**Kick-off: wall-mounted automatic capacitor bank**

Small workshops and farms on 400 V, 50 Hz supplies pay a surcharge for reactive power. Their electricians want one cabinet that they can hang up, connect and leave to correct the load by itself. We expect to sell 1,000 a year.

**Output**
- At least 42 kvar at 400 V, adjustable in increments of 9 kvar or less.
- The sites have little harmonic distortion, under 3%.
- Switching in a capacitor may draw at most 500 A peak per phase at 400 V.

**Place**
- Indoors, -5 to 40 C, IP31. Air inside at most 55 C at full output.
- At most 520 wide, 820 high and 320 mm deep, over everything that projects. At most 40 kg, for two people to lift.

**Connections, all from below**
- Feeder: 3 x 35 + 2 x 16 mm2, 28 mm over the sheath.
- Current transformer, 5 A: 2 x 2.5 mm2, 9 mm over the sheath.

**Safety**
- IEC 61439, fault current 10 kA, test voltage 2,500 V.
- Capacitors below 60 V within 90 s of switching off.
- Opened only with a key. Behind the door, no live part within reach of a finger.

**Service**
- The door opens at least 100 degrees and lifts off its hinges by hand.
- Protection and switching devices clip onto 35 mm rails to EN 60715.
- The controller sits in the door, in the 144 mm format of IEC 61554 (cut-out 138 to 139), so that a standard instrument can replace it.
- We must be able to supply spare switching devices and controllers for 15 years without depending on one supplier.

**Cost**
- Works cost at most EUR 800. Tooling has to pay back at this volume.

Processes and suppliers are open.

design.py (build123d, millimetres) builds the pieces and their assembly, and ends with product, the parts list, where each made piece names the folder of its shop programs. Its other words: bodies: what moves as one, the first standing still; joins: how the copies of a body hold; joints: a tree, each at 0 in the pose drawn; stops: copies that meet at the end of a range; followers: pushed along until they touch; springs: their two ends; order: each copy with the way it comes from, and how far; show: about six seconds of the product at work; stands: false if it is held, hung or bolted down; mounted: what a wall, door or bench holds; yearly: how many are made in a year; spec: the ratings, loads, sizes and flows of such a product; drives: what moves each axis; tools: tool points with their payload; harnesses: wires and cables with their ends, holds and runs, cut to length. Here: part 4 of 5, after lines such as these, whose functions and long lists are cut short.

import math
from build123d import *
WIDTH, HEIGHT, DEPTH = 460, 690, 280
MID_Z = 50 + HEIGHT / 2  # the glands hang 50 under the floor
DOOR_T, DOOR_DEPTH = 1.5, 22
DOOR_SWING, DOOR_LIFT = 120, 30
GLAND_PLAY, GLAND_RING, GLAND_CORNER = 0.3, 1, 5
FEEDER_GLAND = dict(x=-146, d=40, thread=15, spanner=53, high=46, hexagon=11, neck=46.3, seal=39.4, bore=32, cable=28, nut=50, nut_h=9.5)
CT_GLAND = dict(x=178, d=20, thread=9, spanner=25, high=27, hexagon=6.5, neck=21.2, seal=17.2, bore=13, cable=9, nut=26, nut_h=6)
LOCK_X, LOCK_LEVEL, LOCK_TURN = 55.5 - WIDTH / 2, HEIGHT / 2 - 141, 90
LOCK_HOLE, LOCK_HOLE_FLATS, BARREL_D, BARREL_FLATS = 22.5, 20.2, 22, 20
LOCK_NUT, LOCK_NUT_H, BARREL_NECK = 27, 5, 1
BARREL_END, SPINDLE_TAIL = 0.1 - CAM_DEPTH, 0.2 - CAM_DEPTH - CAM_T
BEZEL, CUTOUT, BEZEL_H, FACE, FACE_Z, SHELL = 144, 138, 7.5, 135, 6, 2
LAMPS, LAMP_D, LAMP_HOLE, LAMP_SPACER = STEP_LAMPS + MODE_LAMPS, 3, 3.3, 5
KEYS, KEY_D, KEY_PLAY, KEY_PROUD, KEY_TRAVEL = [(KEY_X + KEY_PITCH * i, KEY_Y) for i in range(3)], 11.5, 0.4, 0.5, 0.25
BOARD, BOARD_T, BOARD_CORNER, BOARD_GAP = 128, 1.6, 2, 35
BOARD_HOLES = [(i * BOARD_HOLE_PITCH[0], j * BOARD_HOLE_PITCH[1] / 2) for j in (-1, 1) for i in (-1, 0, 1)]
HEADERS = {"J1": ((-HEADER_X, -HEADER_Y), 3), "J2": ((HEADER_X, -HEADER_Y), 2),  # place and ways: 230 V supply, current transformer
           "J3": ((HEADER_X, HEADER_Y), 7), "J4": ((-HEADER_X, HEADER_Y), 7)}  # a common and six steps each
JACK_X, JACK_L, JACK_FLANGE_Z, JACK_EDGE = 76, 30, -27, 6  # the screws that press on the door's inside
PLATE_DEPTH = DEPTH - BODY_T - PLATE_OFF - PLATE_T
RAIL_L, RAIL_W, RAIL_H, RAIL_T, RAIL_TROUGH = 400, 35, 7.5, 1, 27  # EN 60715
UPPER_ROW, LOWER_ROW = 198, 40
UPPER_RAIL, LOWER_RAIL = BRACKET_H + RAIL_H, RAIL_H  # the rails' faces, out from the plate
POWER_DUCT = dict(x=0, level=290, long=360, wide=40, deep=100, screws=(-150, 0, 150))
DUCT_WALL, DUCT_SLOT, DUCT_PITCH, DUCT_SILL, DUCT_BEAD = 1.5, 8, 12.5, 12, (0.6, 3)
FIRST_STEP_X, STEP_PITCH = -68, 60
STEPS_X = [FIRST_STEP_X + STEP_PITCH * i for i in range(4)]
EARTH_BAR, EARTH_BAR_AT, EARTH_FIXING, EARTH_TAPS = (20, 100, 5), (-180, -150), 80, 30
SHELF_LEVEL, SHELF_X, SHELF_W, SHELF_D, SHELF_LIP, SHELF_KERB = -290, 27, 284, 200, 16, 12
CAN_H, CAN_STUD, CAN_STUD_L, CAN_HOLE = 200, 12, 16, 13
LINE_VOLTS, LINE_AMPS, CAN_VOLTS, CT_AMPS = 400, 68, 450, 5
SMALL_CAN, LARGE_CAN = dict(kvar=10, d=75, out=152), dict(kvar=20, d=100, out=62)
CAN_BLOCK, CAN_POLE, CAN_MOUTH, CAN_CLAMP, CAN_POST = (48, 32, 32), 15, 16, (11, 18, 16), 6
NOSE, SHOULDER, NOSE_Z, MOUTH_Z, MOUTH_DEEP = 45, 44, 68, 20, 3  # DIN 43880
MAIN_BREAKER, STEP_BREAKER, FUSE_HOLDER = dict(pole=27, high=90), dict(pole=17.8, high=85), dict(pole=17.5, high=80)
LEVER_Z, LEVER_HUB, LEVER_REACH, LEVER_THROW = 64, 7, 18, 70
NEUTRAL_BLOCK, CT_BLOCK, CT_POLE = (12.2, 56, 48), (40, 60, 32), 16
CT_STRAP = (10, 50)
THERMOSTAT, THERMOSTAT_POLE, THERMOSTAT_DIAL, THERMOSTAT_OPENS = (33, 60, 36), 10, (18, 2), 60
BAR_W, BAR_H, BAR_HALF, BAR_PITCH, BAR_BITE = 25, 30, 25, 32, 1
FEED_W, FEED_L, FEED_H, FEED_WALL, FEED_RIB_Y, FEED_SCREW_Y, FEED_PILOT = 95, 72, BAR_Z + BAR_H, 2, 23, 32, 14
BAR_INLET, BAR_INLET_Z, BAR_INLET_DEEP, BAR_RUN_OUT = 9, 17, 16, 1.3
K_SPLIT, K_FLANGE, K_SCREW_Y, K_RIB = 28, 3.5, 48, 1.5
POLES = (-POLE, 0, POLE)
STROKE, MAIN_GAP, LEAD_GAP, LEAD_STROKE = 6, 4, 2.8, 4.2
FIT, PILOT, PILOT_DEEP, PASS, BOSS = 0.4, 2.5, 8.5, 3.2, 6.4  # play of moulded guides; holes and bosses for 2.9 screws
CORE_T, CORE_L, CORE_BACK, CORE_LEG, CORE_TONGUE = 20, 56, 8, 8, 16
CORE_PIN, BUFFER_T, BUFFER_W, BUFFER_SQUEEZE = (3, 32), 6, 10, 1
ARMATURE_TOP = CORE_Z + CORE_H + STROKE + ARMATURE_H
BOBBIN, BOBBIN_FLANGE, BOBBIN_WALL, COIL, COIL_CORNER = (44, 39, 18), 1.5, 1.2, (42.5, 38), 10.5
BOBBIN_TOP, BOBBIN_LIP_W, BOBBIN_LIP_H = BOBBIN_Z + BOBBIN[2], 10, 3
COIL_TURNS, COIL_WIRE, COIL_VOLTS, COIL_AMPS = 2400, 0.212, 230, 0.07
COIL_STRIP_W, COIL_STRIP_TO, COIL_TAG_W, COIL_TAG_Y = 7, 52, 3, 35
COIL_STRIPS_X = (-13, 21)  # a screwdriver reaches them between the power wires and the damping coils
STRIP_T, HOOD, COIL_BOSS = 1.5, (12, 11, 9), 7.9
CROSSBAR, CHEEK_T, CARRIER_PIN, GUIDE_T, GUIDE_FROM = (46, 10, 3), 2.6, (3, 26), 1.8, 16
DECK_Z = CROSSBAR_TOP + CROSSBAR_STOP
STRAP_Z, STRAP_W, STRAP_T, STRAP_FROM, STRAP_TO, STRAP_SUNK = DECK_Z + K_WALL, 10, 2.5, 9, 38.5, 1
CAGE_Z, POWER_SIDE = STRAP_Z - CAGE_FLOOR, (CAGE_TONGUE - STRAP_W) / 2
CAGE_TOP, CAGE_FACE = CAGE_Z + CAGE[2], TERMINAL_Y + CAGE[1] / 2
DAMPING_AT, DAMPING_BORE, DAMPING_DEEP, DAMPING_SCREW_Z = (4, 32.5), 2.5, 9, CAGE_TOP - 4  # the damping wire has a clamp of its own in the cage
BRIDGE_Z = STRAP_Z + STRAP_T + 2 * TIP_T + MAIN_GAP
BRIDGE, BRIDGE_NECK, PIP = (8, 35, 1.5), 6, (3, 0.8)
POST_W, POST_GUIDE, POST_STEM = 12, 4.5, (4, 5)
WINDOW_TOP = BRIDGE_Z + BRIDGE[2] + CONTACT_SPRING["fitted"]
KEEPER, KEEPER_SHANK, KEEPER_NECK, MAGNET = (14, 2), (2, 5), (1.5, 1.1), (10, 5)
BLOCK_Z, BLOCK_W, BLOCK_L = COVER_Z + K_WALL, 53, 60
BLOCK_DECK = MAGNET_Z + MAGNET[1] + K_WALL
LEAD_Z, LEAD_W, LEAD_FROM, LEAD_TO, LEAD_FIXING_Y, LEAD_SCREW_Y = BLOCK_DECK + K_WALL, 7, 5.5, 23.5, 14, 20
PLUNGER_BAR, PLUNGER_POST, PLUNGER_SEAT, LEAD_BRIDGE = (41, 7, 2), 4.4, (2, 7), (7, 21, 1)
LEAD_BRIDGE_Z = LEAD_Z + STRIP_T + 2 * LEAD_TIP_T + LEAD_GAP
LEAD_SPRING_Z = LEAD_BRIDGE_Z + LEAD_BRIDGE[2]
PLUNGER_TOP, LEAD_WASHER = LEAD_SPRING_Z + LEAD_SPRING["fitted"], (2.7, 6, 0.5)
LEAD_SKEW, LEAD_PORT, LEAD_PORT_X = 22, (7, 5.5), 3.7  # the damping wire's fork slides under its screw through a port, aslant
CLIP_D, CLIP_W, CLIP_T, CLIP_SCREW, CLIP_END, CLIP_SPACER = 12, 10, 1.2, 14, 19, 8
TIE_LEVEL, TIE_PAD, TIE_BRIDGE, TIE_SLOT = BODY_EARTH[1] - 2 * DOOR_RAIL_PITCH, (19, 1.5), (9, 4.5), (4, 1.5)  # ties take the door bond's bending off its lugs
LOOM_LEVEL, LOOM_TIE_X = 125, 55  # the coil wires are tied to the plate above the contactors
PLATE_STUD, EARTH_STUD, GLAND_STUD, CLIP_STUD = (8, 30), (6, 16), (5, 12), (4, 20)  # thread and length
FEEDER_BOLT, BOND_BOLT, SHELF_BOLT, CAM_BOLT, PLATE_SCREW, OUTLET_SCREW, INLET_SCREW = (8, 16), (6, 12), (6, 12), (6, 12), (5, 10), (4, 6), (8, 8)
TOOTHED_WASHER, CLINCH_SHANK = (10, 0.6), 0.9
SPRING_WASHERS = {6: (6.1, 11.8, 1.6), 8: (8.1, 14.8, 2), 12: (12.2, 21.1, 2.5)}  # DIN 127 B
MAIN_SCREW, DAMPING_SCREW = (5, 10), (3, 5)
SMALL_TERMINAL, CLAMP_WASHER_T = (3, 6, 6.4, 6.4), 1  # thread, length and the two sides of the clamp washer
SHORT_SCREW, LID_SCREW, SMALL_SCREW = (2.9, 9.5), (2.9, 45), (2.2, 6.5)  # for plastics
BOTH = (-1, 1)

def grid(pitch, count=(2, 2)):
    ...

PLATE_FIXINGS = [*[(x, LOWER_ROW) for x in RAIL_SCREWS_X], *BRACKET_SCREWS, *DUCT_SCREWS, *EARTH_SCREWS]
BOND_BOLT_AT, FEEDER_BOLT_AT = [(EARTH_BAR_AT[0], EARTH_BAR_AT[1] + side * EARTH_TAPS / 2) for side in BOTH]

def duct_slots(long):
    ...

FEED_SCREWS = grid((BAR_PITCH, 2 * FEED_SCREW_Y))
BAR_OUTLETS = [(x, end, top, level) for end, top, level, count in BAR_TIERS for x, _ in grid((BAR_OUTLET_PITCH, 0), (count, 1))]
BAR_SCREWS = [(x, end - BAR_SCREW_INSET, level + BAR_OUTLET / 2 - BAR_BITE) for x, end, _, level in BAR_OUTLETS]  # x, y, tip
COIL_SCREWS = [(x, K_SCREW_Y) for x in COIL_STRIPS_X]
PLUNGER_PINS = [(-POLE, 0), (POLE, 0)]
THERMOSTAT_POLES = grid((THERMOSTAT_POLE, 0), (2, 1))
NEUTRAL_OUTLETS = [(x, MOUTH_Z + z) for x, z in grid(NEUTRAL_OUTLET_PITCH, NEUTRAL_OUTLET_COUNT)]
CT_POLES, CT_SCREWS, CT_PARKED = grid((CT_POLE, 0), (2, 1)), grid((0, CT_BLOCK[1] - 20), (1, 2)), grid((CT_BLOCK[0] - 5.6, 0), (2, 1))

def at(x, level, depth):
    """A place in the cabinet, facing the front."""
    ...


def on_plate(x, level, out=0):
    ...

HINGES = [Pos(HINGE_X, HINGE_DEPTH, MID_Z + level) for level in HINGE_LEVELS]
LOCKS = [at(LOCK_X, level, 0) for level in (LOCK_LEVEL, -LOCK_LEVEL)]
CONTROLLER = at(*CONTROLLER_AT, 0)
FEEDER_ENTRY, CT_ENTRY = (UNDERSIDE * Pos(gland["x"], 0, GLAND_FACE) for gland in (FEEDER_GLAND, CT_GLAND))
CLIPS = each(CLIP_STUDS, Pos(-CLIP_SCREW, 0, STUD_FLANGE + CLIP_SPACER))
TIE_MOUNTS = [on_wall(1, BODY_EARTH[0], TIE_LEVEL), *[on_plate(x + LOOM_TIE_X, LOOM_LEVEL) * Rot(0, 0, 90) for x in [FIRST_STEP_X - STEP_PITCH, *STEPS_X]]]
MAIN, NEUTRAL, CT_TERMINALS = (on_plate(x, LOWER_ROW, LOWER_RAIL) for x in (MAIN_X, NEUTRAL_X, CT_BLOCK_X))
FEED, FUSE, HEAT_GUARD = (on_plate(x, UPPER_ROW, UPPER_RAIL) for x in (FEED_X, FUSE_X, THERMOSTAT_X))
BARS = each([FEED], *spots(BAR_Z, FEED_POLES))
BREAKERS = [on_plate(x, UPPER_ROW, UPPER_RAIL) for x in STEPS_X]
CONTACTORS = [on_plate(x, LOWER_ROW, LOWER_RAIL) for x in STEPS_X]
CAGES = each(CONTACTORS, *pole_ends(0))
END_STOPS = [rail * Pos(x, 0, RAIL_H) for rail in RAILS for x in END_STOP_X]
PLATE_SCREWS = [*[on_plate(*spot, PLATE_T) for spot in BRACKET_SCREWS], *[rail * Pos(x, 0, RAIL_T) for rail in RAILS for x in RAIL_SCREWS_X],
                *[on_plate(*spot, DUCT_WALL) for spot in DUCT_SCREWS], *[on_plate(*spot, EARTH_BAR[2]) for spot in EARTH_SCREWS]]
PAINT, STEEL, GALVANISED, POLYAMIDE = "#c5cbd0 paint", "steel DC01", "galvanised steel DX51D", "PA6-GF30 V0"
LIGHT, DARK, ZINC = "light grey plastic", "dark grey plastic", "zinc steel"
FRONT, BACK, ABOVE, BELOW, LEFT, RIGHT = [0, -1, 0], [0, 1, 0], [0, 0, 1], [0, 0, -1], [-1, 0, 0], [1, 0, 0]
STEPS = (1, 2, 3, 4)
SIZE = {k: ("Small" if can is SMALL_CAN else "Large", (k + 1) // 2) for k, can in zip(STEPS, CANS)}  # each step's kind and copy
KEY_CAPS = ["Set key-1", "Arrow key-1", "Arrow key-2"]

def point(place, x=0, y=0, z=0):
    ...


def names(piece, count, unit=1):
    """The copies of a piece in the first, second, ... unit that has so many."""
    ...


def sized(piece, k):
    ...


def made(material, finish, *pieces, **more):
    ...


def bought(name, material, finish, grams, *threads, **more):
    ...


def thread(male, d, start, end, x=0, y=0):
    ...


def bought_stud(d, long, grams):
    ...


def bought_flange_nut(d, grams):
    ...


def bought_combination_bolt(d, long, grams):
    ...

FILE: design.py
def bought_gland(prefix, gland, cables, grams):
    name = f"nylon cable gland M{gland['d']} x 1.5 with sealing ring and locknut, for {cables} mm"
    neck = (gland["neck"], gland["hexagon"] + 1, 0.66 * gland["high"])
    return {f"{prefix} gland body": bought(name, "pa6", LIGHT, grams[0], thread(True, gland["d"], GLAND_RING, GLAND_RING - gland["thread"]), thread(True, *neck)),
            f"{prefix} gland seal": bought(name, "rubber", "black rubber", grams[1]),
            f"{prefix} gland ring": bought(name, "rubber", "black rubber", grams[2]),
            f"{prefix} gland dome nut": bought(name, "pa6", LIGHT, grams[3], thread(False, *neck)),
            f"{prefix} gland locknut": bought(name, "pa6", LIGHT, grams[4], thread(False, gland["d"], 0, gland["nut_h"]))}


def bought_step(size, kvar, microfarads, grams):
    can = f"three-phase power capacitor {kvar} kvar {CAN_VOLTS} V 50 Hz, 3 x {microfarads} uF, loss {0.3 * kvar:g} W, with overpressure disconnector and discharge resistors to under 50 V in 60 s"
    breaker = f"circuit breaker 3-pole C{2 * kvar} 400 V 10 kA"
    return {f"{size} capacitor": bought(can, "aluminium filled with film and resin", "aluminium", grams, thread(True, CAN_STUD, 0, -CAN_STUD_L)),
            f"{size} capacitor terminals": bought(can, POLYAMIDE, "black plastic", 70),
            f"{size} capacitor resistor": bought(can, "ceramic steatite", "white plastic", 15),
            f"{size} step breaker": bought(breaker, POLYAMIDE, "#e4e4e0 plastic", 330),
            f"{size} step breaker lever": bought(breaker, POLYAMIDE, "black plastic", 6)}


MAIN_UNIT = "thermal-magnetic circuit breaker 3-pole C125 400 V 10 kA"
FUSE_UNIT = "rail fuse holder 1-pole for 10 x 38, 32 A 690 V"
CT_UNIT = "shorting terminal block for a current transformer, 2-pole 30 A 600 V"
SWITCH_UNIT = "surface-mount tactile switch, 6 square, 5 high, 1.6 N"
SMALL_TERMINAL_SCREW = bought("terminal screw M3 x 6 with captive clamp washer", "steel", ZINC, 1, thread(True, 3, -1, -6))

PIECES = {
    **made(STEEL, PAINT, "Body wrap", "Roof", "Floor", "Louvre plate", "Door", "Door rail"),
    **made("structural steel S355", PAINT, "Body hinge leaf", "Door hinge leaf"),
    **made("stainless steel 303", "stainless steel", "Hinge pin"),
    **made("foam", "black rubber", "Door gasket", "Gland gasket"),
    **made("rubber EPDM", "black rubber", "Core pad", "Core buffer"),
    **made(GALVANISED, ZINC, "Gland plate", "Mounting plate", "Rail bracket", "Capacitor shelf", "Controller clamp"),
    **made("copper ETP", "tin", "Earth bar"),
    **made("copper ETP", "copper", "Shading ring", set=True),
    **made("copper ETP", "copper", "Contact bridge"),
    **made("PA6-GF30", "#dcdcd4 plastic", "Lock housing", threads=[thread(True, BARREL_D, -BARREL_NECK, BARREL_END)]),
    **made("zinc", "#4a4a48 paint", "Lock spindle"),
    **made("structural steel S355", ZINC, "Lock cam"),
    **made(STEEL, ZINC, "Arc shield"),
    **made("PC-ABS V0", "#3f6186 plastic", "Controller bezel"),
    **made("PC-ABS V0", "black plastic", "Controller case"),
    **made("PET", "#f3f7ea plastic", "Overlay"),
    **made("acrylic", "#9a2d33 clear", "Display window"),

    **made("PC-ABS V0", "#e0302a plastic", "Set key", folder="key"),
    **made("PC-ABS V0", "#22c08a plastic", "Arrow key", folder="key"),
    **made("FR4", "green plastic", "Display board", "Power board"),
    **made(POLYAMIDE, LIGHT, "Distribution housing", "Contactor housing", "Arc cover", "Early-make lid"),
    **made(POLYAMIDE, DARK, "Contactor base", "Early-make block", "Bobbin"),
    **made(POLYAMIDE, "#2f62b5 plastic", "Contact carrier", "Leading plunger"),
    **made("brass C360", "tin", "Distribution bar", "Terminal cage"),
    **made("PC V0", "clear", "Distribution cover"),
    **made("electrical steel M400-50A", "dark steel", "Fixed core", "Armature"),
    **made("copper winding", "copper", "Coil"),
    **made("brass C260", "tin", "Coil terminal"),
    **made("brass C260", "silver", "Fixed contact", "Leading contact", "Leading bridge"),
    **made("silver contact AgSnO2", "silver", "Fixed tip", "Moving tip", folder="contact_tip"),
    **made("silver contact AgNi", "silver", "Leading tip", "Leading bridge tip", folder="leading_tip"),
    **made("free-cutting steel 11SMnPb30", ZINC, "Keeper"),
    **made("spring steel", "bright steel", "Return spring", "Contact spring", "Plunger spring", "Leading spring"),
    **bought_step("Small", SMALL_CAN["kvar"], 52, 950),
    **bought_step("Large", LARGE_CAN["kvar"], 105, 1700),
    **bought_gland("Feeder", FEEDER_GLAND, "22 to 32", (39.2, 13.3, 1.1, 27, 10.4)),
    **bought_gland("CT", CT_GLAND, "7 to 13", (6.5, 1.9, 0.2, 4.2, 2)),
    "Main breaker": bought(MAIN_UNIT, POLYAMIDE, "#e4e4e0 plastic", 600),
    "Main breaker lever": bought(MAIN_UNIT, POLYAMIDE, "black plastic", 10),
    "Fuse holder": bought(FUSE_UNIT, POLYAMIDE, "#e4e4e0 plastic", 50),
    "Fuse carrier": bought(FUSE_UNIT, POLYAMIDE, LIGHT, 6),
    "Control fuse": bought("cartridge fuse 10 x 38, gG 4 A 500 V", "ceramic steatite", "white plastic", 8),
    "Thermostat": bought(f"bimetal enclosure thermostat for a 35 mm rail, 250 V 10 A, opens at {THERMOSTAT_OPENS} C", POLYAMIDE, LIGHT, 40),
    "Neutral terminal": bought("rail distributor terminal 76 A, one screw clamp 16 mm2 to six push-in clamps 2.5 mm2", POLYAMIDE, "#2f6fd0 plastic", 36),
    "CT terminal block": bought(CT_UNIT, POLYAMIDE, "black plastic", 50, *[thread(False, 3, CT_BLOCK[2], CT_BLOCK[2] - 18, *hole) for hole in CT_PARKED],
                                *[thread(False, 4, MOUTH_Z - 4, MOUTH_Z - 12, x, y) for x, _ in CT_POLES for _, y in CT_SCREWS]),
    "CT terminal strap": bought(CT_UNIT, "tinned brass", "tin", 12, *[thread(True, 4, MOUTH_Z - 4, MOUTH_Z - 10, *screw) for screw in CT_SCREWS]),
    "CT shorting bar": bought(CT_UNIT, "brass", "brass", 6, *[thread(True, 3, CT_BLOCK[2], CT_BLOCK[2] - 16, *screw) for screw in CT_PARKED]),
    "CT terminal cover": bought("clear snap-on cover for a 2-pole shorting terminal block", "PC V0", "clear", 4),
    "End stop": bought("snap-on end stop for a 35 mm rail", "pa6", "grey plastic", 10),
    "DIN rail": bought(f"DIN rail EN 60715 35 x 7.5, slotted, {RAIL_L} long", GALVANISED, ZINC, 140),
    "Power duct": bought("slotted wiring duct {wide} x {deep}, {long} long".format(**POWER_DUCT), "PVC", "grey plastic", 100),
    "Power duct lid": bought("wiring duct lid {wide}, {long} long".format(**POWER_DUCT), "PVC", "grey plastic", 38),
    "Loom clip": bought("nylon P-clip 12 mm, 10 wide, M4, black", "pa6", "black plastic", 0.95, flexible=True),
    "Tie mount": bought("self-adhesive nylon cable tie mount 19 x 19", "pa6", "white plastic", 0.85),
    "Display": bought("LED display, 4 digits of 10 mm, red, 2 V 10 mA", "epoxy", "#c8404a plastic", 5),
    "Lamp": bought("LED 3 mm red 2 V 5 mA on a spacer", "epoxy", "#4a3038 plastic", 0.2),
    "Key switch": bought(SWITCH_UNIT, "pa6", "black plastic", 0.25),
    "Key switch button": bought(SWITCH_UNIT, "pom", "grey plastic", 0.034),
    "Stacking header": bought("board stacking header 2 x 10, 2.54 pitch", "brass", "brass", 3),
    "Stacking socket": bought("board socket 2 x 10, 2.54 pitch", "PBT-GF30 V0", "black plastic", 2),
    "Board standoff": bought(f"brass board standoff M3, {BOARD_GAP} long, with a stud of 6", "brass", "brass", 7.8, thread(True, 3, -0.75, -6), thread(False, 3, BOARD_GAP, BOARD_GAP - 6)),
    "Lock nut": bought("thin nut M22 x 1.5, 27 across flats, for a quarter-turn lock", "steel", ZINC, 10, thread(False, BARREL_D, 0, LOCK_NUT_H)),
    "Wave washer": bought("wave spring washer for bearing 626, 18.6 x 15.3 x 0.25, 1 high when free, 25 N", "spring steel", "bright steel", 0.172, flexible=True),
    "Carrier pin": bought("grooved pin with full-length grooves, {} x {}, ISO 8740".format(*CARRIER_PIN), "steel", "bright steel", 1.4),
    "Capacitor lock washer": bought("spring lock washer M{}, DIN 127 B, {} x {} x {}".format(CAN_STUD, *SPRING_WASHERS[CAN_STUD]), "spring steel", ZINC, 3.8),
    "Feeder earth bolt": bought_combination_bolt(*FEEDER_BOLT, 14.5),
    "Bond bolt": bought_combination_bolt(*BOND_BOLT, 6.6),
    "Shelf bolt": bought_combination_bolt(*SHELF_BOLT, 6.6),
    "Cam bolt": bought_combination_bolt(*CAM_BOLT, 6.6),
    "Plate screw": bought("pan head combination screw M{} x {} with captive toothed washer, DIN 6900".format(*PLATE_SCREW), "steel", ZINC, 3.2,
                          thread(True, PLATE_SCREW[0], 0, TOOTHED_WASHER[1] - PLATE_SCREW[1])),
    "Leading terminal screw": SMALL_TERMINAL_SCREW,
    "Coil terminal screw": SMALL_TERMINAL_SCREW,
    "Plate stud": bought_stud(*PLATE_STUD, 9.73),
    "Earth stud": bought_stud(*EARTH_STUD, 2.99),
    "Gland plate stud": bought_stud(*GLAND_STUD, 1.62),
    "Clip stud": bought_stud(*CLIP_STUD, 1.66),
    "Clip spacer": bought("nylon spacer 8 x 4.2, 8 long", "pa6", "black plastic", 0.3),
    "Plate nut": bought_flange_nut(8, 7.86),
    "Earth nut": bought_flange_nut(6, 3.8),
    "Gland plate nut": bought_flange_nut(5, 2.1),
    **{name: {"bought": standard} for name, standard in {
        "Earth washer": "ISO7089 M6", "Gland plate spacer": "ISO7089 M5", "Post washer": "ISO7089 M2.5",
        "Clip nut": "ISO10511 M4", "Capacitor nut": "ISO4032 M12", "Clinch nut": "CLINCH M6", "Fixing nut": "CLINCH M5", "Bracket nut": "CLINCH M5", "Jack nut": "CLINCH M4",
        "Case screw": "ISO7045 M3x8", "Clamp screw": "ISO7045 M4x8", "Jack screw": f"ISO7045 M4x{JACK_L}",
        "Main terminal screw": "ISO4026 M{}x{}".format(*MAIN_SCREW), "Damping screw": "ISO4026 M{}x{}".format(*DAMPING_SCREW),
        "Outlet screw": "ISO4026 M{}x{}".format(*OUTLET_SCREW), "Inlet screw": "ISO4026 M{}x{}".format(*INLET_SCREW), "Bezel insert": "INSERT M3x6", "Case insert": "INSERT M4x6",
        **{f"{use} screw": "TAPPING {}x{}".format(*size) for use, size in dict(Cover=SHORT_SCREW, Housing=SHORT_SCREW, Strap=SHORT_SCREW, Lid=LID_SCREW, Post=SMALL_SCREW, Strip=SMALL_SCREW).items()},
        "Core pin": "ISO2338 {}x{}".format(*CORE_PIN), "Lock O-ring": "ORING 14x1.5", "Plunger magnet": "MAGNET {}x{}".format(*MAGNET)}.items()},  # the magnet is grade N35
}

LEVERS = {"main switch": ("Main breaker-1", "Main breaker lever-1", MAIN),
          **{f"breaker {k}": (sized("step breaker", k), sized("step breaker lever", k), BREAKERS[k - 1]) for k in STEPS}}
UPPER_DEVICES = ["Distribution housing-1", *[sized("step breaker", k) for k in STEPS], "Fuse holder-1", "Thermostat-1"]
LOWER_DEVICES = ["Main breaker-1", "Neutral terminal-1", *names("Contactor base", 4), "CT terminal block-1"]
LOOM_MOUNTS = names("Tie mount", len(TIE_MOUNTS))[1:]
DISPLAY_PARTS = ["Display-1", *names("Lamp", len(LAMPS)), *names("Key switch", 3), "Stacking header-1"]

BODIES = {
    "cabinet": ["Body wrap-1"],
    "door": ["Door-1", "Door gasket-1", "Door rail-1", "Earth stud-3", "Earth washer-3", "Earth nut-3", "Clip stud-3", "Clip spacer-3", "Loom clip-3", "Clip nut-3",
             *[c for piece in ("Door hinge leaf", "Lock housing", "Lock nut", "Lock O-ring", "Wave washer", "Case insert", "Controller clamp", "Clamp screw", "Jack nut", "Jack screw") for c in names(piece, 2)],
             *[c for piece in ("Bezel insert", "Board standoff", "Case screw") for c in names(piece, len(BOARD_HOLES))],
             "Controller bezel-1", "Overlay-1", "Display window-1", "Display board-1", "Power board-1", "Stacking socket-1", "Controller case-1", *DISPLAY_PARTS],
    **{f"lock {i}": [f"{piece}-{i}" for piece in ("Lock spindle", "Lock cam", "Cam bolt")] for i in (1, 2)},
    **{f"key {i}": [cap, f"Key switch button-{i}"] for i, cap in enumerate(KEY_CAPS, 1)},
    **{name: [lever] for name, (_, lever, _) in LEVERS.items()},
}

JOINS = [
    # seam welds on the body, stitch welds along the leaves' toes, heels and ends, spot welds on louvre plate and rail, discharge welds on studs
    *[["Body wrap-1", c, "weld"] for c in ["Roof-1", "Floor-1", "Louvre plate-1", *names("Body hinge leaf", 2), *names("Plate stud", 4), *names("Earth stud", 2), *names("Clip stud", 2)]],
    *[[c, "Floor-1", "weld"] for c in names("Gland plate stud", 8)],
    *[[c, "Door-1", "weld"] for c in ["Door rail-1", *names("Door hinge leaf", 2), "Earth stud-3", "Clip stud-3"]],
    *[[f"Hinge pin-{i}", f"Body hinge leaf-{i}", "press"] for i in (1, 2)],
    ["Door gasket-1", "Door-1", "glue"], ["Tie mount-1", "Body wrap-1", "glue"], ["Overlay-1", "Controller bezel-1", "glue"], ["Display window-1", "Controller bezel-1", "glue"],
    *[[c, "Controller bezel-1", "press"] for c in names("Bezel insert", len(BOARD_HOLES))],  # knurled and melted in
    *[[c, "Controller case-1", "press"] for c in names("Case insert", 2)],  # knurled and melted in
    *[[c, "Display board-1", "solder"] for c in DISPLAY_PARTS],
    ["Stacking socket-1", "Power board-1", "solder"],
    *[[c, "Mounting plate-1", "press"] for c in names("Clinch nut", 4) + names("Fixing nut", len(PLATE_FIXINGS))],
    *[[f"Bracket nut-{i}", f"Rail bracket-{i}", "press"] for i in (1, 2, 3)],
    *[[f"Jack nut-{i}", f"Controller clamp-{i}", "press"] for i in (1, 2)],
    *[[c, f"DIN rail-{i}", "snap"] for i, row in enumerate((UPPER_DEVICES, LOWER_DEVICES), 1) for c in row],
    *[[c, f"DIN rail-{i}", "snap"] for i in (1, 2) for c in names("End stop", 2, i)],
    *[[c, "Mounting plate-1", "glue"] for c in LOOM_MOUNTS],
    ["Power duct lid-1", "Power duct-1", "snap"],
    ["CT terminal cover-1", "CT terminal block-1", "snap"],
]

UNLOCKED = {"lock 1": LOCK_TURN, "lock 2": LOCK_TURN}
JOINTS = [
    # The door has no stay: open, it rests on its upright pins by friction, and shut, the cams hold it
    {"name": "door", "type": "hinge", "on": "cabinet", "moves": "door", "at": point(HINGES[0]), "axis": ABOVE, "range": [0, DOOR_SWING], "after": UNLOCKED, "lifts_off": True, "holds_by": "hand"},
    *[{"name": f"lock {i}", "type": "hinge", "on": "door", "moves": f"lock {i}", "at": point(lock), "axis": FRONT, "range": [0, LOCK_TURN],
       "holds_by": [f"Wave washer-{i}", f"Lock spindle-{i}"]} for i, lock in enumerate(LOCKS, 1)],
    *[{"name": f"key {i}", "type": "slide", "on": "door", "moves": f"key {i}", "at": point(CONTROLLER, *spot, FACE_Z), "axis": BACK, "range": [0, KEY_TRAVEL]} for i, spot in enumerate(KEYS, 1)],
    *[{"name": name, "type": "hinge", "on": "cabinet", "moves": name, "at": point(place, z=LEVER_Z), "axis": RIGHT, "range": [0, LEVER_THROW], "holds_by": [case, lever]}
      for name, (case, lever, place) in LEVERS.items()],
]
STOPS = [{"joint": "door", "at": DOOR_SWING, "between": ["Door-1", "Body wrap-1"]},
         *[{"joint": f"lock {i}", "at": end, "between": [f"Lock cam-{i}", f"Lock housing-{i}"]} for i in (1, 2) for end in (0, LOCK_TURN)]]
SPRINGS, FOLLOWERS = [], []

for k, unit in zip(STEPS, CONTACTORS):
    step, lead = f"step {k}", f"lead {k}"
    carrier, plunger = f"Contact carrier-{k}", f"Leading plunger-{k}"
    moving_tips, fixed_tips, lead_moving_tips, lead_tips = (names(tip, 6, k) for tip in ("Moving tip", "Fixed tip", "Leading bridge tip", "Leading tip"))
    BODIES[step] = [f"Armature-{k}", carrier, f"Carrier pin-{k}", f"Keeper-{k}"]
    BODIES[lead] = [plunger, f"Plunger magnet-{k}", *names("Post washer", 3, k), *names("Post screw", 3, k)]
    JOINTS += [{"name": step, "type": "slide", "on": "cabinet", "moves": step, "at": point(unit, z=DECK_Z), "axis": BACK, "range": [0, STROKE]},
               {"name": lead, "type": "slide", "on": "cabinet", "moves": lead, "at": point(unit, z=BLOCK_DECK), "axis": BACK, "range": [0, LEAD_STROKE], "after": {step: LEAD_STROKE}}]
    STOPS += [{"joint": step, "at": 0, "between": [carrier, f"Contactor housing-{k}"]}, {"joint": step, "at": STROKE, "between": [f"Armature-{k}", f"Fixed core-{k}"]},
              {"joint": lead, "at": 0, "between": [plunger, f"Early-make block-{k}"]}, {"joint": lead, "at": LEAD_STROKE, "between": [plunger, f"Arc cover-{k}"]}]
    JOINS += [[f"Carrier pin-{k}", carrier, "press"], [f"Plunger magnet-{k}", plunger, "glue"],
              [f"Coil-{k}", f"Bobbin-{k}", "glue"],  # wound on and varnished
              *[[tip, contact, "weld"] for tip, contact in zip(lead_tips + lead_moving_tips, names("Leading contact", 6, k) + 2 * names("Leading bridge", 3, k))],
              *[[c, f"Fixed core-{k}", "stake"] for c in names("Shading ring", 2, k)],
              *[[tip, strap, "solder"] for tip, strap in zip(fixed_tips + moving_tips, names("Fixed contact", 6, k) + 2 * names("Contact bridge", 3, k))]]  # brazed by induction
    SPRINGS += [{"copy": f"Return spring-{k}", "from": ["cabinet", point(unit, z=BOBBIN_TOP)], "to": [step, point(unit, z=ARMATURE_TOP - CORE_BACK)]},
                *[{"copy": c, "from": ["cabinet", point(unit, *pin, BLOCK_Z - 1)], "to": [lead, point(unit, *pin, BLOCK_DECK - PLUNGER_BAR[2])]}
                  for c, pin in zip(names("Plunger spring", 2, k), PLUNGER_PINS)]]
    for i, x in enumerate(POLES):
        bridge = f"bridge {k} L{i + 1}"
        BODIES[bridge] = [names("Contact bridge", 3, k)[i], *moving_tips[i::3]]
        JOINTS.append({"name": bridge, "type": "slide", "on": step, "moves": bridge, "at": point(unit, x, 0, BRIDGE_Z), "axis": FRONT, "range": [0, STROKE - MAIN_GAP]})
        FOLLOWERS.append({"joint": bridge, "between": [moving_tips[i], fixed_tips[i]], "toward": -1})
        SPRINGS.append({"copy": names("Contact spring", 3, k)[i], "from": [bridge, point(unit, x, 0, BRIDGE_Z + BRIDGE[2])], "to": [step, point(unit, x, 0, WINDOW_TOP)]})
        early = f"lead bridge {k} L{i + 1}"
        BODIES[early] = [names("Leading bridge", 3, k)[i], *lead_moving_tips[i::3]]
        JOINTS.append({"name": early, "type": "slide", "on": lead, "moves": early, "at": point(unit, x, 0, LEAD_BRIDGE_Z), "axis": FRONT, "range": [0, round(LEAD_STROKE - LEAD_GAP, 2)]})
        FOLLOWERS.append({"joint": early, "between": [lead_moving_tips[i], lead_tips[i]], "toward": -1})
        SPRINGS.append({"copy": names("Leading spring", 3, k)[i], "from": [early, point(unit, x, 0, LEAD_SPRING_Z)], "to": [lead, point(unit, x, 0, PLUNGER_TOP)]})


# ---- Order of assembly


def put(what, way=None, travel=40, **more):
    return {"put": [what] if isinstance(what, str) else list(what), **({"from": way, "travel": travel} if way else {}), **more}


def group(name, *steps):
    return {"group": name, "steps": list(steps)}


def clip_on(what, place):
    """Hooked over the rail's upper lip and swung down until the catch snaps in."""
    return put(what, turn={"at": point(place, 0, RAIL_W / 2), "axis": LEFT, "angle": 8}, path=[[0, 0, 2.5], [0, -140, 0]])


def contactor_steps(k):
    straps, fixed_tips, moving_tips = names("Fixed contact", 6, k), names("Fixed tip", 6, k), names("Moving tip", 6, k)
    bridges, leading, lead_bridges = names("Contact bridge", 3, k), names("Leading contact", 6, k), names("Leading bridge", 3, k)
    clamps = [names(piece, 6, k) for piece in ("Terminal cage", "Main terminal screw", "Damping screw")]
    into_window = [[0, 0, (BRIDGE[1] + CROSSBAR[1]) / 2 + FIT], [0, -40, 0]]  # lowered into its chamber beside the post, and pushed through
    over_cage = [[0, -POST_GUIDE - 1.5, 0], [0, 0, CROSSBAR[1]], [0, -2.8, 0], [0, 0, (BRIDGE[1] - CROSSBAR[1]) / 2 + FIT], into_window[1]]  # a bridge starts above the cage
    return [
        group(f"core {k}", put(f"Fixed core-{k}"), put(names("Shading ring", 2, k), FRONT), put(f"Core pin-{k}", RIGHT),
              *[put(buffer, way) for buffer, way in zip(names("Core buffer", 2, k), (LEFT, RIGHT))]),
        group(f"coil {k}", put(f"Bobbin-{k}"), put(f"Coil-{k}", in_place="wound")),
        group(f"carrier {k}", put(f"Contact carrier-{k}"), put(f"Armature-{k}", BACK), put(f"Carrier pin-{k}", RIGHT)),
        *[group(strap, put(strap), put(tip, FRONT), put(cage, way), put(main, FRONT), put(damping, way))
          for strap, tip, cage, main, damping, way in zip(straps, fixed_tips, *clamps, 3 * [ABOVE] + 3 * [BELOW])],
        *[group(bridge, put(bridge), put(moving_tips[i::3], BACK)) for i, bridge in enumerate(bridges)],
        group(f"poles {k}", put(f"Contactor housing-{k}"), put(f"@carrier {k}", BACK, 90), *[put(f"@{strap}", FRONT, 60) for strap in straps],
              put(names("Strap screw", 6, k), FRONT, 60), *[put(f"@{bridge}", path=over_cage) for bridge in bridges], put(names("Contact spring", 3, k), path=into_window),
              put(f"Keeper-{k}", FRONT), put(names("Arc shield", 6, k), FRONT, 60)),
        group(f"plunger {k}", put(f"Leading plunger-{k}"), put(f"Plunger magnet-{k}", BACK)),
        *[group(contact, put(contact), put(tip, FRONT)) for contact, tip in zip(leading, names("Leading tip", 6, k))],
        *[group(bridge, put(bridge), put(names("Leading bridge tip", 6, k)[i::3], BACK)) for i, bridge in enumerate(lead_bridges)],
        group(f"early-make {k}", put(f"Early-make block-{k}"), put(f"@plunger {k}", BACK), *[put(f"@{contact}", FRONT) for contact in leading],
              put(names("Strip screw", 6, k), FRONT), put(names("Leading terminal screw", 6, k), FRONT), *[put(f"@{bridge}", FRONT) for bridge in lead_bridges],
              *[put(names(piece, 3, k), FRONT) for piece in ("Leading spring", "Post washer", "Post screw")]),
        group(f"contactor {k}", put(f"Contactor base-{k}"), put(f"Core pad-{k}", FRONT), put(f"@core {k}", FRONT), put(f"@coil {k}", FRONT),
              put(names("Coil terminal", 2, k), FRONT), put(names("Coil terminal screw", 2, k), FRONT), put(f"Return spring-{k}", FRONT), put(f"@poles {k}", FRONT),
              put(names("Housing screw", 2, k), FRONT, 100), put(f"Arc cover-{k}", FRONT, 60), put(names("Plunger spring", 2, k), FRONT),
              put(f"@early-make {k}", FRONT), put(f"Early-make lid-{k}", FRONT), put(names("Lid screw", 2, k), FRONT)),
    ]


def gland_steps(prefix):
    return [put([f"{prefix} gland {part}-1" for part in ("body", "seal", "ring", "dome nut")], BELOW), put(f"{prefix} gland locknut-1", ABOVE)]


OFF_RIGHT_WALL, OFF_LEFT_WALL = ([[side * 40, 0, 0], [0, -DEPTH, 0]] for side in BOTH)
SCREWS_M5 = names("Plate screw", len(PLATE_SCREWS))
ORDER = [
    put("Body wrap-1"),
    put("Louvre plate-1", path=OFF_RIGHT_WALL),
    put(names("Plate stud", 4), FRONT, DEPTH),
    put("Earth stud-1", path=OFF_LEFT_WALL),
    put(["Earth stud-2", *names("Clip stud", 2)], path=OFF_RIGHT_WALL),
    put(names("Body hinge leaf", 2), RIGHT),
    put("Roof-1", ABOVE), put("Floor-1", BELOW), put(names("Gland plate stud", 8), BELOW),
    put(names("Hinge pin", 2), path=[[0, 0, 35], [30, 0, 0]]),
    *[step for k in STEPS for step in contactor_steps(k)],
    group("distribution block", put("Distribution housing-1"), put(names("Distribution bar", 3), FRONT), put([*names("Outlet screw", 3 * len(BAR_SCREWS)), *names("Inlet screw", 3)], FRONT),
          put("Distribution cover-1", FRONT), put(names("Cover screw", len(FEED_SCREWS)), FRONT)),
    *[group(f"can {k}", put([sized(part, k) for part in ("capacitor", "capacitor terminals", "capacitor resistor")])) for k in STEPS],
    *[group(f"bracket {i}", put(f"Rail bracket-{i}"), put(f"Bracket nut-{i}", BACK, 60)) for i in (1, 2, 3)],
    group("plate", put("Mounting plate-1"), put(names("Clinch nut", 4) + names("Fixing nut", len(PLATE_FIXINGS)), BACK),
          *[put(f"@bracket {i}", FRONT) for i in (1, 2, 3)], put(SCREWS_M5[:6], FRONT, 60),
          put([*names("DIN rail", 2), "Power duct-1", *LOOM_MOUNTS, "Earth bar-1"], FRONT, 60), put(SCREWS_M5[6:], FRONT, 120),
          put(["Feeder earth bolt-1", "Bond bolt-1"], FRONT),
          put("Capacitor shelf-1", FRONT, 120), put(names("Shelf bolt", 4), FRONT, 220),
          clip_on("@distribution block", FEED), *[clip_on([case, lever], place) for case, lever, place in LEVERS.values()],
          clip_on("Fuse holder-1", FUSE), put("Control fuse-1", FRONT), put("Fuse carrier-1", FRONT), clip_on("Thermostat-1", HEAT_GUARD),
          clip_on("Neutral terminal-1", NEUTRAL), *[clip_on(f"@contactor {k}", unit) for k, unit in zip(STEPS, CONTACTORS)],
          clip_on(["CT terminal block-1", *names("CT terminal strap", 2), "CT shorting bar-1"], CT_TERMINALS),
          *[clip_on(stop, place) for stop, place in zip(names("End stop", 4), END_STOPS)],
          *[put(f"@can {k}", path=[[0, 0, CAN_STUD_L + SHELF_KERB + 2], [0, -240, 0]]) for k in (2, 4, 1, 3)],
          put(names("Capacitor lock washer", 4), BELOW), put(names("Capacitor nut", 4), BELOW)),
    put(names("Plate nut", 4), FRONT, DEPTH), put("@plate", FRONT, DEPTH + 20), put(names("Plate nut", 4, 2), FRONT, DEPTH),
    group("cable entry", put("Gland plate-1"), *gland_steps("Feeder"), *gland_steps("CT")),
    put("Gland gasket-1", BELOW), put(names("Gland plate spacer", 8), BELOW), put("@cable entry", BELOW), put(names("Gland plate nut", 8), BELOW, 60),
    put("Earth washer-1", path=OFF_LEFT_WALL), put("Earth nut-1", path=OFF_LEFT_WALL),
    put(["Earth washer-2", "Tie mount-1", *names("Clip spacer", 2)], path=OFF_RIGHT_WALL), put(names("Loom clip", 2), path=OFF_RIGHT_WALL),
    put(["Earth nut-2", *names("Clip nut", 2)], path=OFF_RIGHT_WALL),
    put(["Power duct lid-1", "CT terminal cover-1"], FRONT, DEPTH),
    group("display board", put("Display board-1"), put(["Display-1", *names("Lamp", len(LAMPS))], FRONT),
          *[put([f"Key switch-{i}", f"Key switch button-{i}"], FRONT) for i in (1, 2, 3)], put("Stacking header-1", BACK)),
    group("power board", put("Power board-1"), put("Stacking socket-1", FRONT)),
    group("case", put("Controller case-1"), put(names("Case insert", 2), BACK)),
    group("controller", put("Controller bezel-1"), put(names("Bezel insert", len(BOARD_HOLES)), BACK), put("Display window-1", FRONT), put("Overlay-1", FRONT), put(KEY_CAPS, BACK),
          put("@display board", BACK), put(names("Board standoff", len(BOARD_HOLES)), BACK, 50), put("@power board", BACK), put("@case", BACK, 70),
          put(names("Case screw", len(BOARD_HOLES)), BACK)),
    *[group(f"clamp {i}", put(f"Controller clamp-{i}"), put(f"Jack nut-{i}", FRONT)) for i in (1, 2)],
    group("door", put("Door-1"), put(["Door rail-1", *names("Door hinge leaf", 2), "Earth stud-3", "Clip stud-3"], BACK), put("Door gasket-1", BACK),
          put(names("Lock housing", 2), FRONT), put(names("Lock nut", 2), BACK), put(names("Lock O-ring", 2), FRONT), put(names("Wave washer", 2), FRONT),
          put(names("Lock spindle", 2), FRONT, 50), put(names("Lock cam", 2), BACK), put(names("Cam bolt", 2), BACK),
          put("@controller", FRONT, 70), *[put(f"@clamp {i}", BACK, 60) for i in (1, 2)], put(names("Clamp screw", 2), BACK), put(names("Jack screw", 2), BACK),
          put(["Earth washer-3", "Clip spacer-3"], BACK), put("Loom clip-3", BACK), put(["Earth nut-3", "Clip nut-3"], BACK)),
    put("@door", turn={"at": point(HINGES[0]), "axis": ABOVE, "angle": 90}, path=[[0, 0, DOOR_LIFT], [DOOR_DEPTH, 0, 0], [0, -80, 0]]),
]

# ---- Wiring
# The feeder and the current transformer's cable are the installer's; they are drawn from their glands inward
# Feeder, 400 V 68 A with neutral and earth: M40 gland, main breaker, neutral terminal, earth bar.
# Main breaker C125 - distribution bars - step breaker C20 or C40 - contactor - capacitor.
# L1 bar - fuse 4 A - thermostat - controller, and on to the relays' common, whose outputs 1 to 4 feed the 230 V coils.
# The controller measures the very voltage that holds the coils, so a dip that drops them starts its discharge lock-out.
# Current transformer, 5 A: M20 gland, shorting block; from there to the controller.

PHASES = {"L1": "brown", "L2": "black", "L3": "grey"}
STEP_WIRE = {"Small": ("4 mm2", 11.4), "Large": ("10 mm2", 22.8)}
FEED_WIRE = "10 mm2"  # every wire that has only the main breaker ahead of it
CONTROL_AMPS = len(STEPS) * COIL_AMPS + 0.03
DAMPING_R, DAMPING_TURNS, DAMPING_SIDES, DAMPING_Y = 12, 1.75, (12.5, 8.3), 38.5  # the coils stand between the poles, out of every screwdriver's way
LINK_JOGGLE_Y = 80  # the wires from the step breakers step aside well above the coil terminals
FEED_OUTLETS = (4, 1, 3, 0, 2)  # of a bar: to the four steps and the fuse
LANE_RISE, LANE_OUT = (2, 8.5, 15), (74, 62, 86, 52, 42)  # in the power duct, by phase and by step
MAIN_CUTS, LINK_CUT, CAN_CUTS, DAMPING_CUT, COIL_CUTS = (98, 98, 99), 71, {"Small": 124, "Large": 127}, 192, (20, 18)  # free lengths
GUARD_CUT, STAR_CUTS, NEUTRAL_CUTS, SWITCHED_CUT = 50, (75, 75, 80, 75), (80, 85, 85, 85), 65
FEED_CUTS = {"L1": (206, 239, 335, 379, 419), "L2": (206, 250, 332, 377), "L3": (193, 239, 332, 376)}
TAIL_CUTS = {"L1": 205, "L2": 200, "L3": 205, "N": 225, "PE": 240, "S1": 52, "S2": 50}  # the cores of the two cables that come in; the earth has the most slack
FEEDER_SHEATH, CT_SHEATH = 150, 320  # left on above the gland plate
MAIN_MOUTH, LEAD_MOUTH, INLET_MOUTH = STRAP_Z + STRAP_T + 2.5, LEAD_Z + STRIP_T + 1, BAR_INLET_Z - 1.5  # where the clamps press the wires


def spot(x, level, out):
    return point(on_plate(x, level, out))


def ferrule(on, where, out):
    return {"on": on, "by": "ferrule", "at": where, "out": out}


def fork(on, where, out):
    return {"on": on, "by": f"fork M{SMALL_TERMINAL[0]}", "at": where, "out": out, "row": FRONT}


def single_wires(name, after, wires, **run):
    """Wires that each go their own way: (net, size and colour, amps, free length, first end, points, last end)."""
    harness = {"name": name, "after": after, "ends": {}, "runs": [], "wires": []}
    for i, (net, size, amps, long, first, points, last) in enumerate(wires, 1):
        harness["ends"].update({f"a{i}": first, f"b{i}": last})
        harness["runs"].append({"via": [f"a{i}", long, *points, f"b{i}"], "dressed": True, **run})
        harness["wires"].append([net, f"a{i}.1", f"b{i}.1", size, amps])
    return harness


def breaker_end(k, i, side):
    return ferrule(sized("step breaker", k), point(BREAKERS[k - 1], (i - 1) * STEP_BREAKER["pole"], side * (STEP_BREAKER["high"] / 2 - MOUTH_DEEP), MOUTH_Z), [0, 0, side])


def contactor_end(k, i, side):
    return ferrule(names("Fixed contact", 6, k)[i + 3 * (side < 0)], point(CONTACTORS[k - 1], POLES[i] + side * POWER_SIDE, side * STRAP_TO, MAIN_MOUTH), [0, 0, side])


def outlet_end(i, outlet):
    x, end, _, level = BAR_OUTLETS[outlet]
    return ferrule(f"Distribution bar-{i + 1}", point(BARS[i], x, end, level), ABOVE)


def through_duct(first, last, rise, out):
    """Straight out of the distribution block, in by the nearest slot, along a lane of the duct, and out again."""
    duct = POWER_DUCT
    gaps = [duct["x"] + x for x, _ in duct_slots(duct["long"]) + grid((duct["long"] + DUCT_SLOT, 0), (2, 1))]
    port, wall, lane = MID_Z + UPPER_ROW + FEED_L / 2 + 4, MID_Z + duct["level"] - duct["wide"] / 2 - 10, MID_Z + duct["level"] + rise
    (x0, y0), (x1, y1) = [(min(gaps, key=lambda x: abs(x - end["at"][0])), end["at"][1]) for end in (first, last)]
    middle = [[(x0 + x1) / 2, PLATE_DEPTH - out, lane]] if x1 - x0 > STEP_PITCH else []
    return first, [[first["at"][0], y0, port], [x0, y0, wall], [x0, y0, lane], *middle, [x1, y1, lane], [x1, y1, wall]], last


def damping_wire(k, i, side):
    """From its clamp in the cage, where it is doubled back in a ferrule, out through the arc cover, round its coil, and to a fork on the leading contact."""
    n = i + 3 * (side < 0)
    pole, middle, skew = CAGES[6 * (k - 1) + n], (DAMPING_Y + DAMPING_R, LEAD_MOUTH + DAMPING_R), math.radians(LEAD_SKEW)
    angles = [math.radians(45 * (j + 0.5)) for j in range(round(8 * DAMPING_TURNS))]
    reach, pitch = DAMPING_R / math.cos(angles[0]), (DAMPING_SIDES[1] - DAMPING_SIDES[0]) / (len(angles) - 1)
    loop = [point(pole, DAMPING_SIDES[0] + pitch * j, middle[0] - reach * math.cos(a), middle[1] + reach * math.sin(a)) for j, a in enumerate(angles)]
    first = ferrule(names("Terminal cage", 6, k)[n], point(pole, *DAMPING_AT, CAGE_TOP), FRONT)
    last = fork(names("Leading contact", 6, k)[n], point(pole, 0, LEAD_SCREW_Y, LEAD_Z + STRIP_T), [side * math.sin(skew), 0, side * math.cos(skew)])
    start, end = (point(pole, across, DAMPING_Y, LEAD_MOUTH) for across in DAMPING_SIDES)
    return first, [point(pole, *DAMPING_AT, BLOCK_Z + 3), start, *loop, end], last


def step_harnesses(k):
    size, amps = STEP_WIRE[SIZE[k][0]]
    links, leads, damping = [], [], []
    for i, (phase, colour) in enumerate(PHASES.items()):
        line, load = f"{phase} line {k}", f"{phase} load {k}"
        joggle = point(CONTACTORS[k - 1], POLES[i] + POWER_SIDE, LINK_JOGGLE_Y, MAIN_MOUTH)
        links.append((line, f"{size} {colour}", amps, LINK_CUT, breaker_end(k, i, -1), [joggle], contactor_end(k, i, 1)))
        start, x = {**contactor_end(k, i, -1), "after": "Capacitor nut-1"}, STEPS_X[k - 1] + (i - 1) * CAN_POLE
        level, out = SHELF_LEVEL + CAN_H + CAN_MOUTH, LOWER_RAIL + MAIN_MOUTH
        if SIZE[k][0] == "Small":
            way, mouth = [spot(start["at"][0], level, out)], ferrule(sized("capacitor", k), spot(x, level, SMALL_CAN["out"] - CAN_BLOCK[1] / 2 + MOUTH_DEEP), BACK)
        else:
            way = [spot(start["at"][0], level + 42, out), spot(x, level + 42, out + 42), spot(x, level, out + 42)]
            mouth = ferrule(sized("capacitor", k), spot(x, level, LARGE_CAN["out"] + CAN_BLOCK[1] / 2 - MOUTH_DEEP), FRONT)
        leads.append((load, f"{size} {colour}", amps, CAN_CUTS[SIZE[k][0]], start, way, mouth))
        damping += [(net, "0.5 mm2 nichrome silicone orange", 0.1, DAMPING_CUT, *damping_wire(k, i, side)) for side, net in ((1, line), (-1, load))]
    # A can gets its leads on the bench, where a torque driver stands on its screws, and comes out with them
    return [single_wires(f"Damping wires {k}", names("Lid screw", 2, k)[0], damping), single_wires(f"Capacitor leads {k}", sized("capacitor", k), leads),
            single_wires(f"Step {k}", "Capacitor nut-1", links)]


def fuse_end(side):
    return ferrule("Fuse holder-1", point(FUSE, 0, side * (FUSE_HOLDER["high"] / 2 - MOUTH_DEEP), MOUTH_Z), [0, 0, side])


def thermostat_end(i):
    return ferrule("Thermostat-1", point(HEAT_GUARD, THERMOSTAT_POLES[i][0], MOUTH_DEEP - THERMOSTAT[1] / 2, MOUTH_Z), BELOW)


def main_end(i, side):
    return ferrule("Main breaker-1", point(MAIN, (i - 1) * MAIN_BREAKER["pole"], side * (MAIN_BREAKER["high"] / 2 - MOUTH_DEEP), MOUTH_Z), [0, 0, side])


def neutral_end(side, x, z):
    return ferrule("Neutral terminal-1", point(NEUTRAL, x, side * (NEUTRAL_BLOCK[1] / 2 - MOUTH_DEEP), z), [0, 0, side])


def ct_end(i, side):
    return ferrule(f"CT terminal strap-{i + 1}", point(CT_TERMINALS, CT_POLES[i][0], side * CT_STRAP[1] / 2, MOUTH_Z), [0, 0, side])


def incoming_cable(prefix, gland, entry, kind, sheath, cores):
    """Gripped in its gland and stripped above it; each core is (net, colour, size, amps, end)."""
    grip = gland["high"] / 2
    ends = {"site": {"by": "open", "at": point(entry, z=gland["high"]), "out": ABOVE}, "strip": {"by": "strip", "at": point(entry, z=-sheath), "along": ABOVE}}
    return {"name": f"{prefix} cable", "after": "Earth nut-1", "ends": {**ends, **{net: end for net, *_, end in cores}},
            "holds": {"gland": {"by": f"{prefix} gland seal-1", "at": point(entry, z=grip), "along": ABOVE}},
            "runs": [["site", grip, "gland", grip + sheath, "strip"], *[["strip", TAIL_CUTS[net], net] for net, *_ in cores]],
            "cables": [{"kind": kind, "d": gland["cable"], "from": "site", "to": "strip",
                        "cores": [[net, str(pin), str(pin), f"{colour} {size}", amps] for pin, (net, colour, size, amps, _) in enumerate(cores, 1)]}],
            "wires": [[net, f"strip.{pin}", f"{net}.1", f"{size} {colour}", amps] for pin, (net, colour, size, amps, _) in enumerate(cores, 1)]}

def incoming_cables():
    lug = {"on": "Earth bar-1", "by": "ring M8", "at": spot(*FEEDER_BOLT_AT, EARTH_BAR[2]), "out": [1, 0, -1], "row": FRONT}
    feeder = [(phase, colour, "35 mm2", LINE_AMPS, main_end(i, -1)) for i, (phase, colour) in enumerate(PHASES.items())]
    feeder += [("N", "blue", "16 mm2", CONTROL_AMPS, neutral_end(-1, 0, MOUTH_Z)), ("PE", "green-yellow", "16 mm2", 0, lug)]
    pair = [(f"S{i + 1}", colour, "2.5 mm2", CT_AMPS, ct_end(i, -1)) for i, colour in enumerate(("brown", "blue"))]
    return [incoming_cable("Feeder", FEEDER_GLAND, FEEDER_ENTRY, "3x35+2x16 cable", FEEDER_SHEATH, feeder), incoming_cable("CT", CT_GLAND, CT_ENTRY, "2x2.5 cable", CT_SHEATH, pair)]


def feed_harnesses():
    mains, feeds = [], []
    for i, (phase, colour) in enumerate(PHASES.items()):
        last = ferrule(f"Distribution bar-{i + 1}", point(BARS[i], 0, -BAR_HALF, INLET_MOUTH), BELOW)
        way = [point(MAIN, (i - 1) * MAIN_BREAKER["pole"], MAIN_BREAKER["high"] / 2 + 20, MOUTH_Z), point(BARS[i], 0, -FEED_L / 2 - 16, INLET_MOUTH)]
        mains.append((phase, f"35 mm2 {colour}", LINE_AMPS, MAIN_CUTS[i], main_end(i, 1), way, last))
        loads = [*[(breaker_end(k, i, 1), STEP_WIRE[SIZE[k][0]][1]) for k in STEPS], (fuse_end(1), CONTROL_AMPS)]
        for long, outlet, out, (end, amps) in zip(FEED_CUTS[phase], FEED_OUTLETS, LANE_OUT, loads):
            end["after"] = "Capacitor nut-1"  # the block gets its wires on the bench; their far ends follow on the plate
            feeds.append((phase, f"{FEED_WIRE} {colour}", amps, long, *through_duct(outlet_end(i, outlet), end, LANE_RISE[i], out)))
    ends = (fuse_end(-1), thermostat_end(0))
    link = ("L1 fused", "1.5 mm2 brown", CONTROL_AMPS, GUARD_CUT, ends[0], [[*end["at"][:2], ends[0]["at"][2] - 18] for end in ends], ends[1])
    star, coil = neutral_end(1, *NEUTRAL_OUTLETS[len(STEPS)]), coil_end(1, -1)
    neutral = ("N", "1.5 mm2 flex blue", COIL_AMPS, NEUTRAL_CUTS[0], star, [[*end["at"][:2], coil["at"][2] + 30] for end in (star, coil)], coil)
    return [single_wires("Main feed", "Capacitor nut-1", mains), single_wires("Step feeds", "Cover screw-1", feeds, **{"in": "Power duct-1"}),
            single_wires("Thermostat link", "End stop-4", [link]), single_wires("Neutral link", "End stop-4", [neutral], dressed=False)]


def coil_end(k, side):
    return fork(names("Coil terminal", 2, k)[side > 0], point(CONTACTORS[k - 1], *COIL_SCREWS[side > 0], K_SPLIT), ABOVE)


def coil_leads(k):
    """From two corners of the winding to the tags of its terminals."""
    unit, level, inset, wires = CONTACTORS[k - 1], K_SPLIT - STRIP_T / 2, COIL_CORNER * (1 - math.sqrt(0.5)), []
    for side, net, terminal, x, long in zip(BOTH, ("N", f"K{k}"), names("Coil terminal", 2, k), COIL_STRIPS_X, COIL_CUTS):
        first = {"on": f"Coil-{k}", "by": "lead", "at": point(unit, side * (COIL[0] / 2 - inset), COIL[1] / 2 - inset, level), "out": [side, 0, 2]}
        last = {"on": terminal, "by": "solder", "at": point(unit, x, COIL_TAG_Y, level), "out": BELOW}
        wires.append((net, "AWG26 PTFE white", COIL_AMPS, long, first, [], last))
    return single_wires(f"Coil leads {k}", names("Coil terminal screw", 2, k)[0], wires)


def door_loom():
    """Tied to the plate before the power wires go on. Each coil and the controller has a neutral of its own, so no clamp takes two wires."""
    ends = {end: {"board": "Power board-1", "ref": reference, "out": BACK, "after": "@door"} for end, reference in zip(("volts", "amps", "outputs"), HEADERS)}
    neutrals = ["volts", *[f"n{k}" for k in STEPS[1:]]]
    ends.update({"line": thermostat_end(1), **{f"star {load}": neutral_end(1, *outlet) for load, outlet in zip(neutrals, NEUTRAL_OUTLETS)}})
    ends.update({**{f"coil{k}": coil_end(k, 1) for k in STEPS}, **{f"n{k}": coil_end(k, -1) for k in STEPS[1:]}})
    ends.update({f"s{i + 1}": ct_end(i, 1) for i in range(2)})
    holds = {f"clip{i}": {"by": f"Loom clip-{i}", "at": point(clip, z=CLIP_D / 2 + CLIP_T), "along": way, "after": after}
             for i, (clip, way, after) in enumerate(zip(CLIPS, (FRONT, BELOW, ABOVE), ("Clip nut-1", "Clip nut-1", "@door")), 1)}
    holds.update({f"tie{k}": {"tie": mount, "at": point(TIE_MOUNTS[k + 1], z=TIE_BRIDGE[1] + 4.3), "along": RIGHT} for k, mount in enumerate(LOOM_MOUNTS)})
    holds["fork"] = {"at": spot(205, LOOM_LEVEL, 45), "along": [1, -2, 0]}
    holds["fan"] = {"at": point(CONTROLLER, 10, -85, -90), "along": ABOVE}
    runs = [[f"star {load}", long, "tie0"] for load, long in zip(neutrals, STAR_CUTS)]
    runs += [[f"tie{k - 1}", STEP_PITCH, f"tie{k}"] for k in STEPS]
    runs += [[f"coil{k}", SWITCHED_CUT, f"tie{k}"] for k in STEPS]
    runs += [[f"tie{k - 2}", NEUTRAL_CUTS[k - 1], f"n{k}"] for k in STEPS[1:]]
    runs += [[end, long, "fork"] for end, long in dict(tie4=60, line=60, s1=80, s2=68).items()]
    runs += [{"via": ["fork", 55, "clip1", 105, "clip2", 280, point(at(175, -70, 60)), "clip3", 120, "fan"], "cover": "spiral"}]
    runs += [["fan", long, end] for end, long in dict(outputs=170, volts=65, amps=55).items()]
    wires = [["L1 guarded>L1", "line.1", "volts.3", "1.5 mm2 flex brown", CONTROL_AMPS], ["L1>COMMON1", "volts.2", "outputs.1", "1.5 mm2 flex brown", len(STEPS) * COIL_AMPS],
             *[["N", f"star {load}.1", f"{load}.1", "1.5 mm2 flex blue", COIL_AMPS] for load in neutrals],
             *[[f"K{k}", f"outputs.{k + 1}", f"coil{k}.1", "1.5 mm2 flex red", COIL_AMPS] for k in STEPS],
             *[[f"S{i}", f"s{i}.1", f"amps.{i}", "2.5 mm2 flex white", CT_AMPS] for i in (1, 2)]]
    return {"name": "Door loom", "after": "End stop-4", "ends": ends, "holds": holds, "runs": runs, "wires": wires}
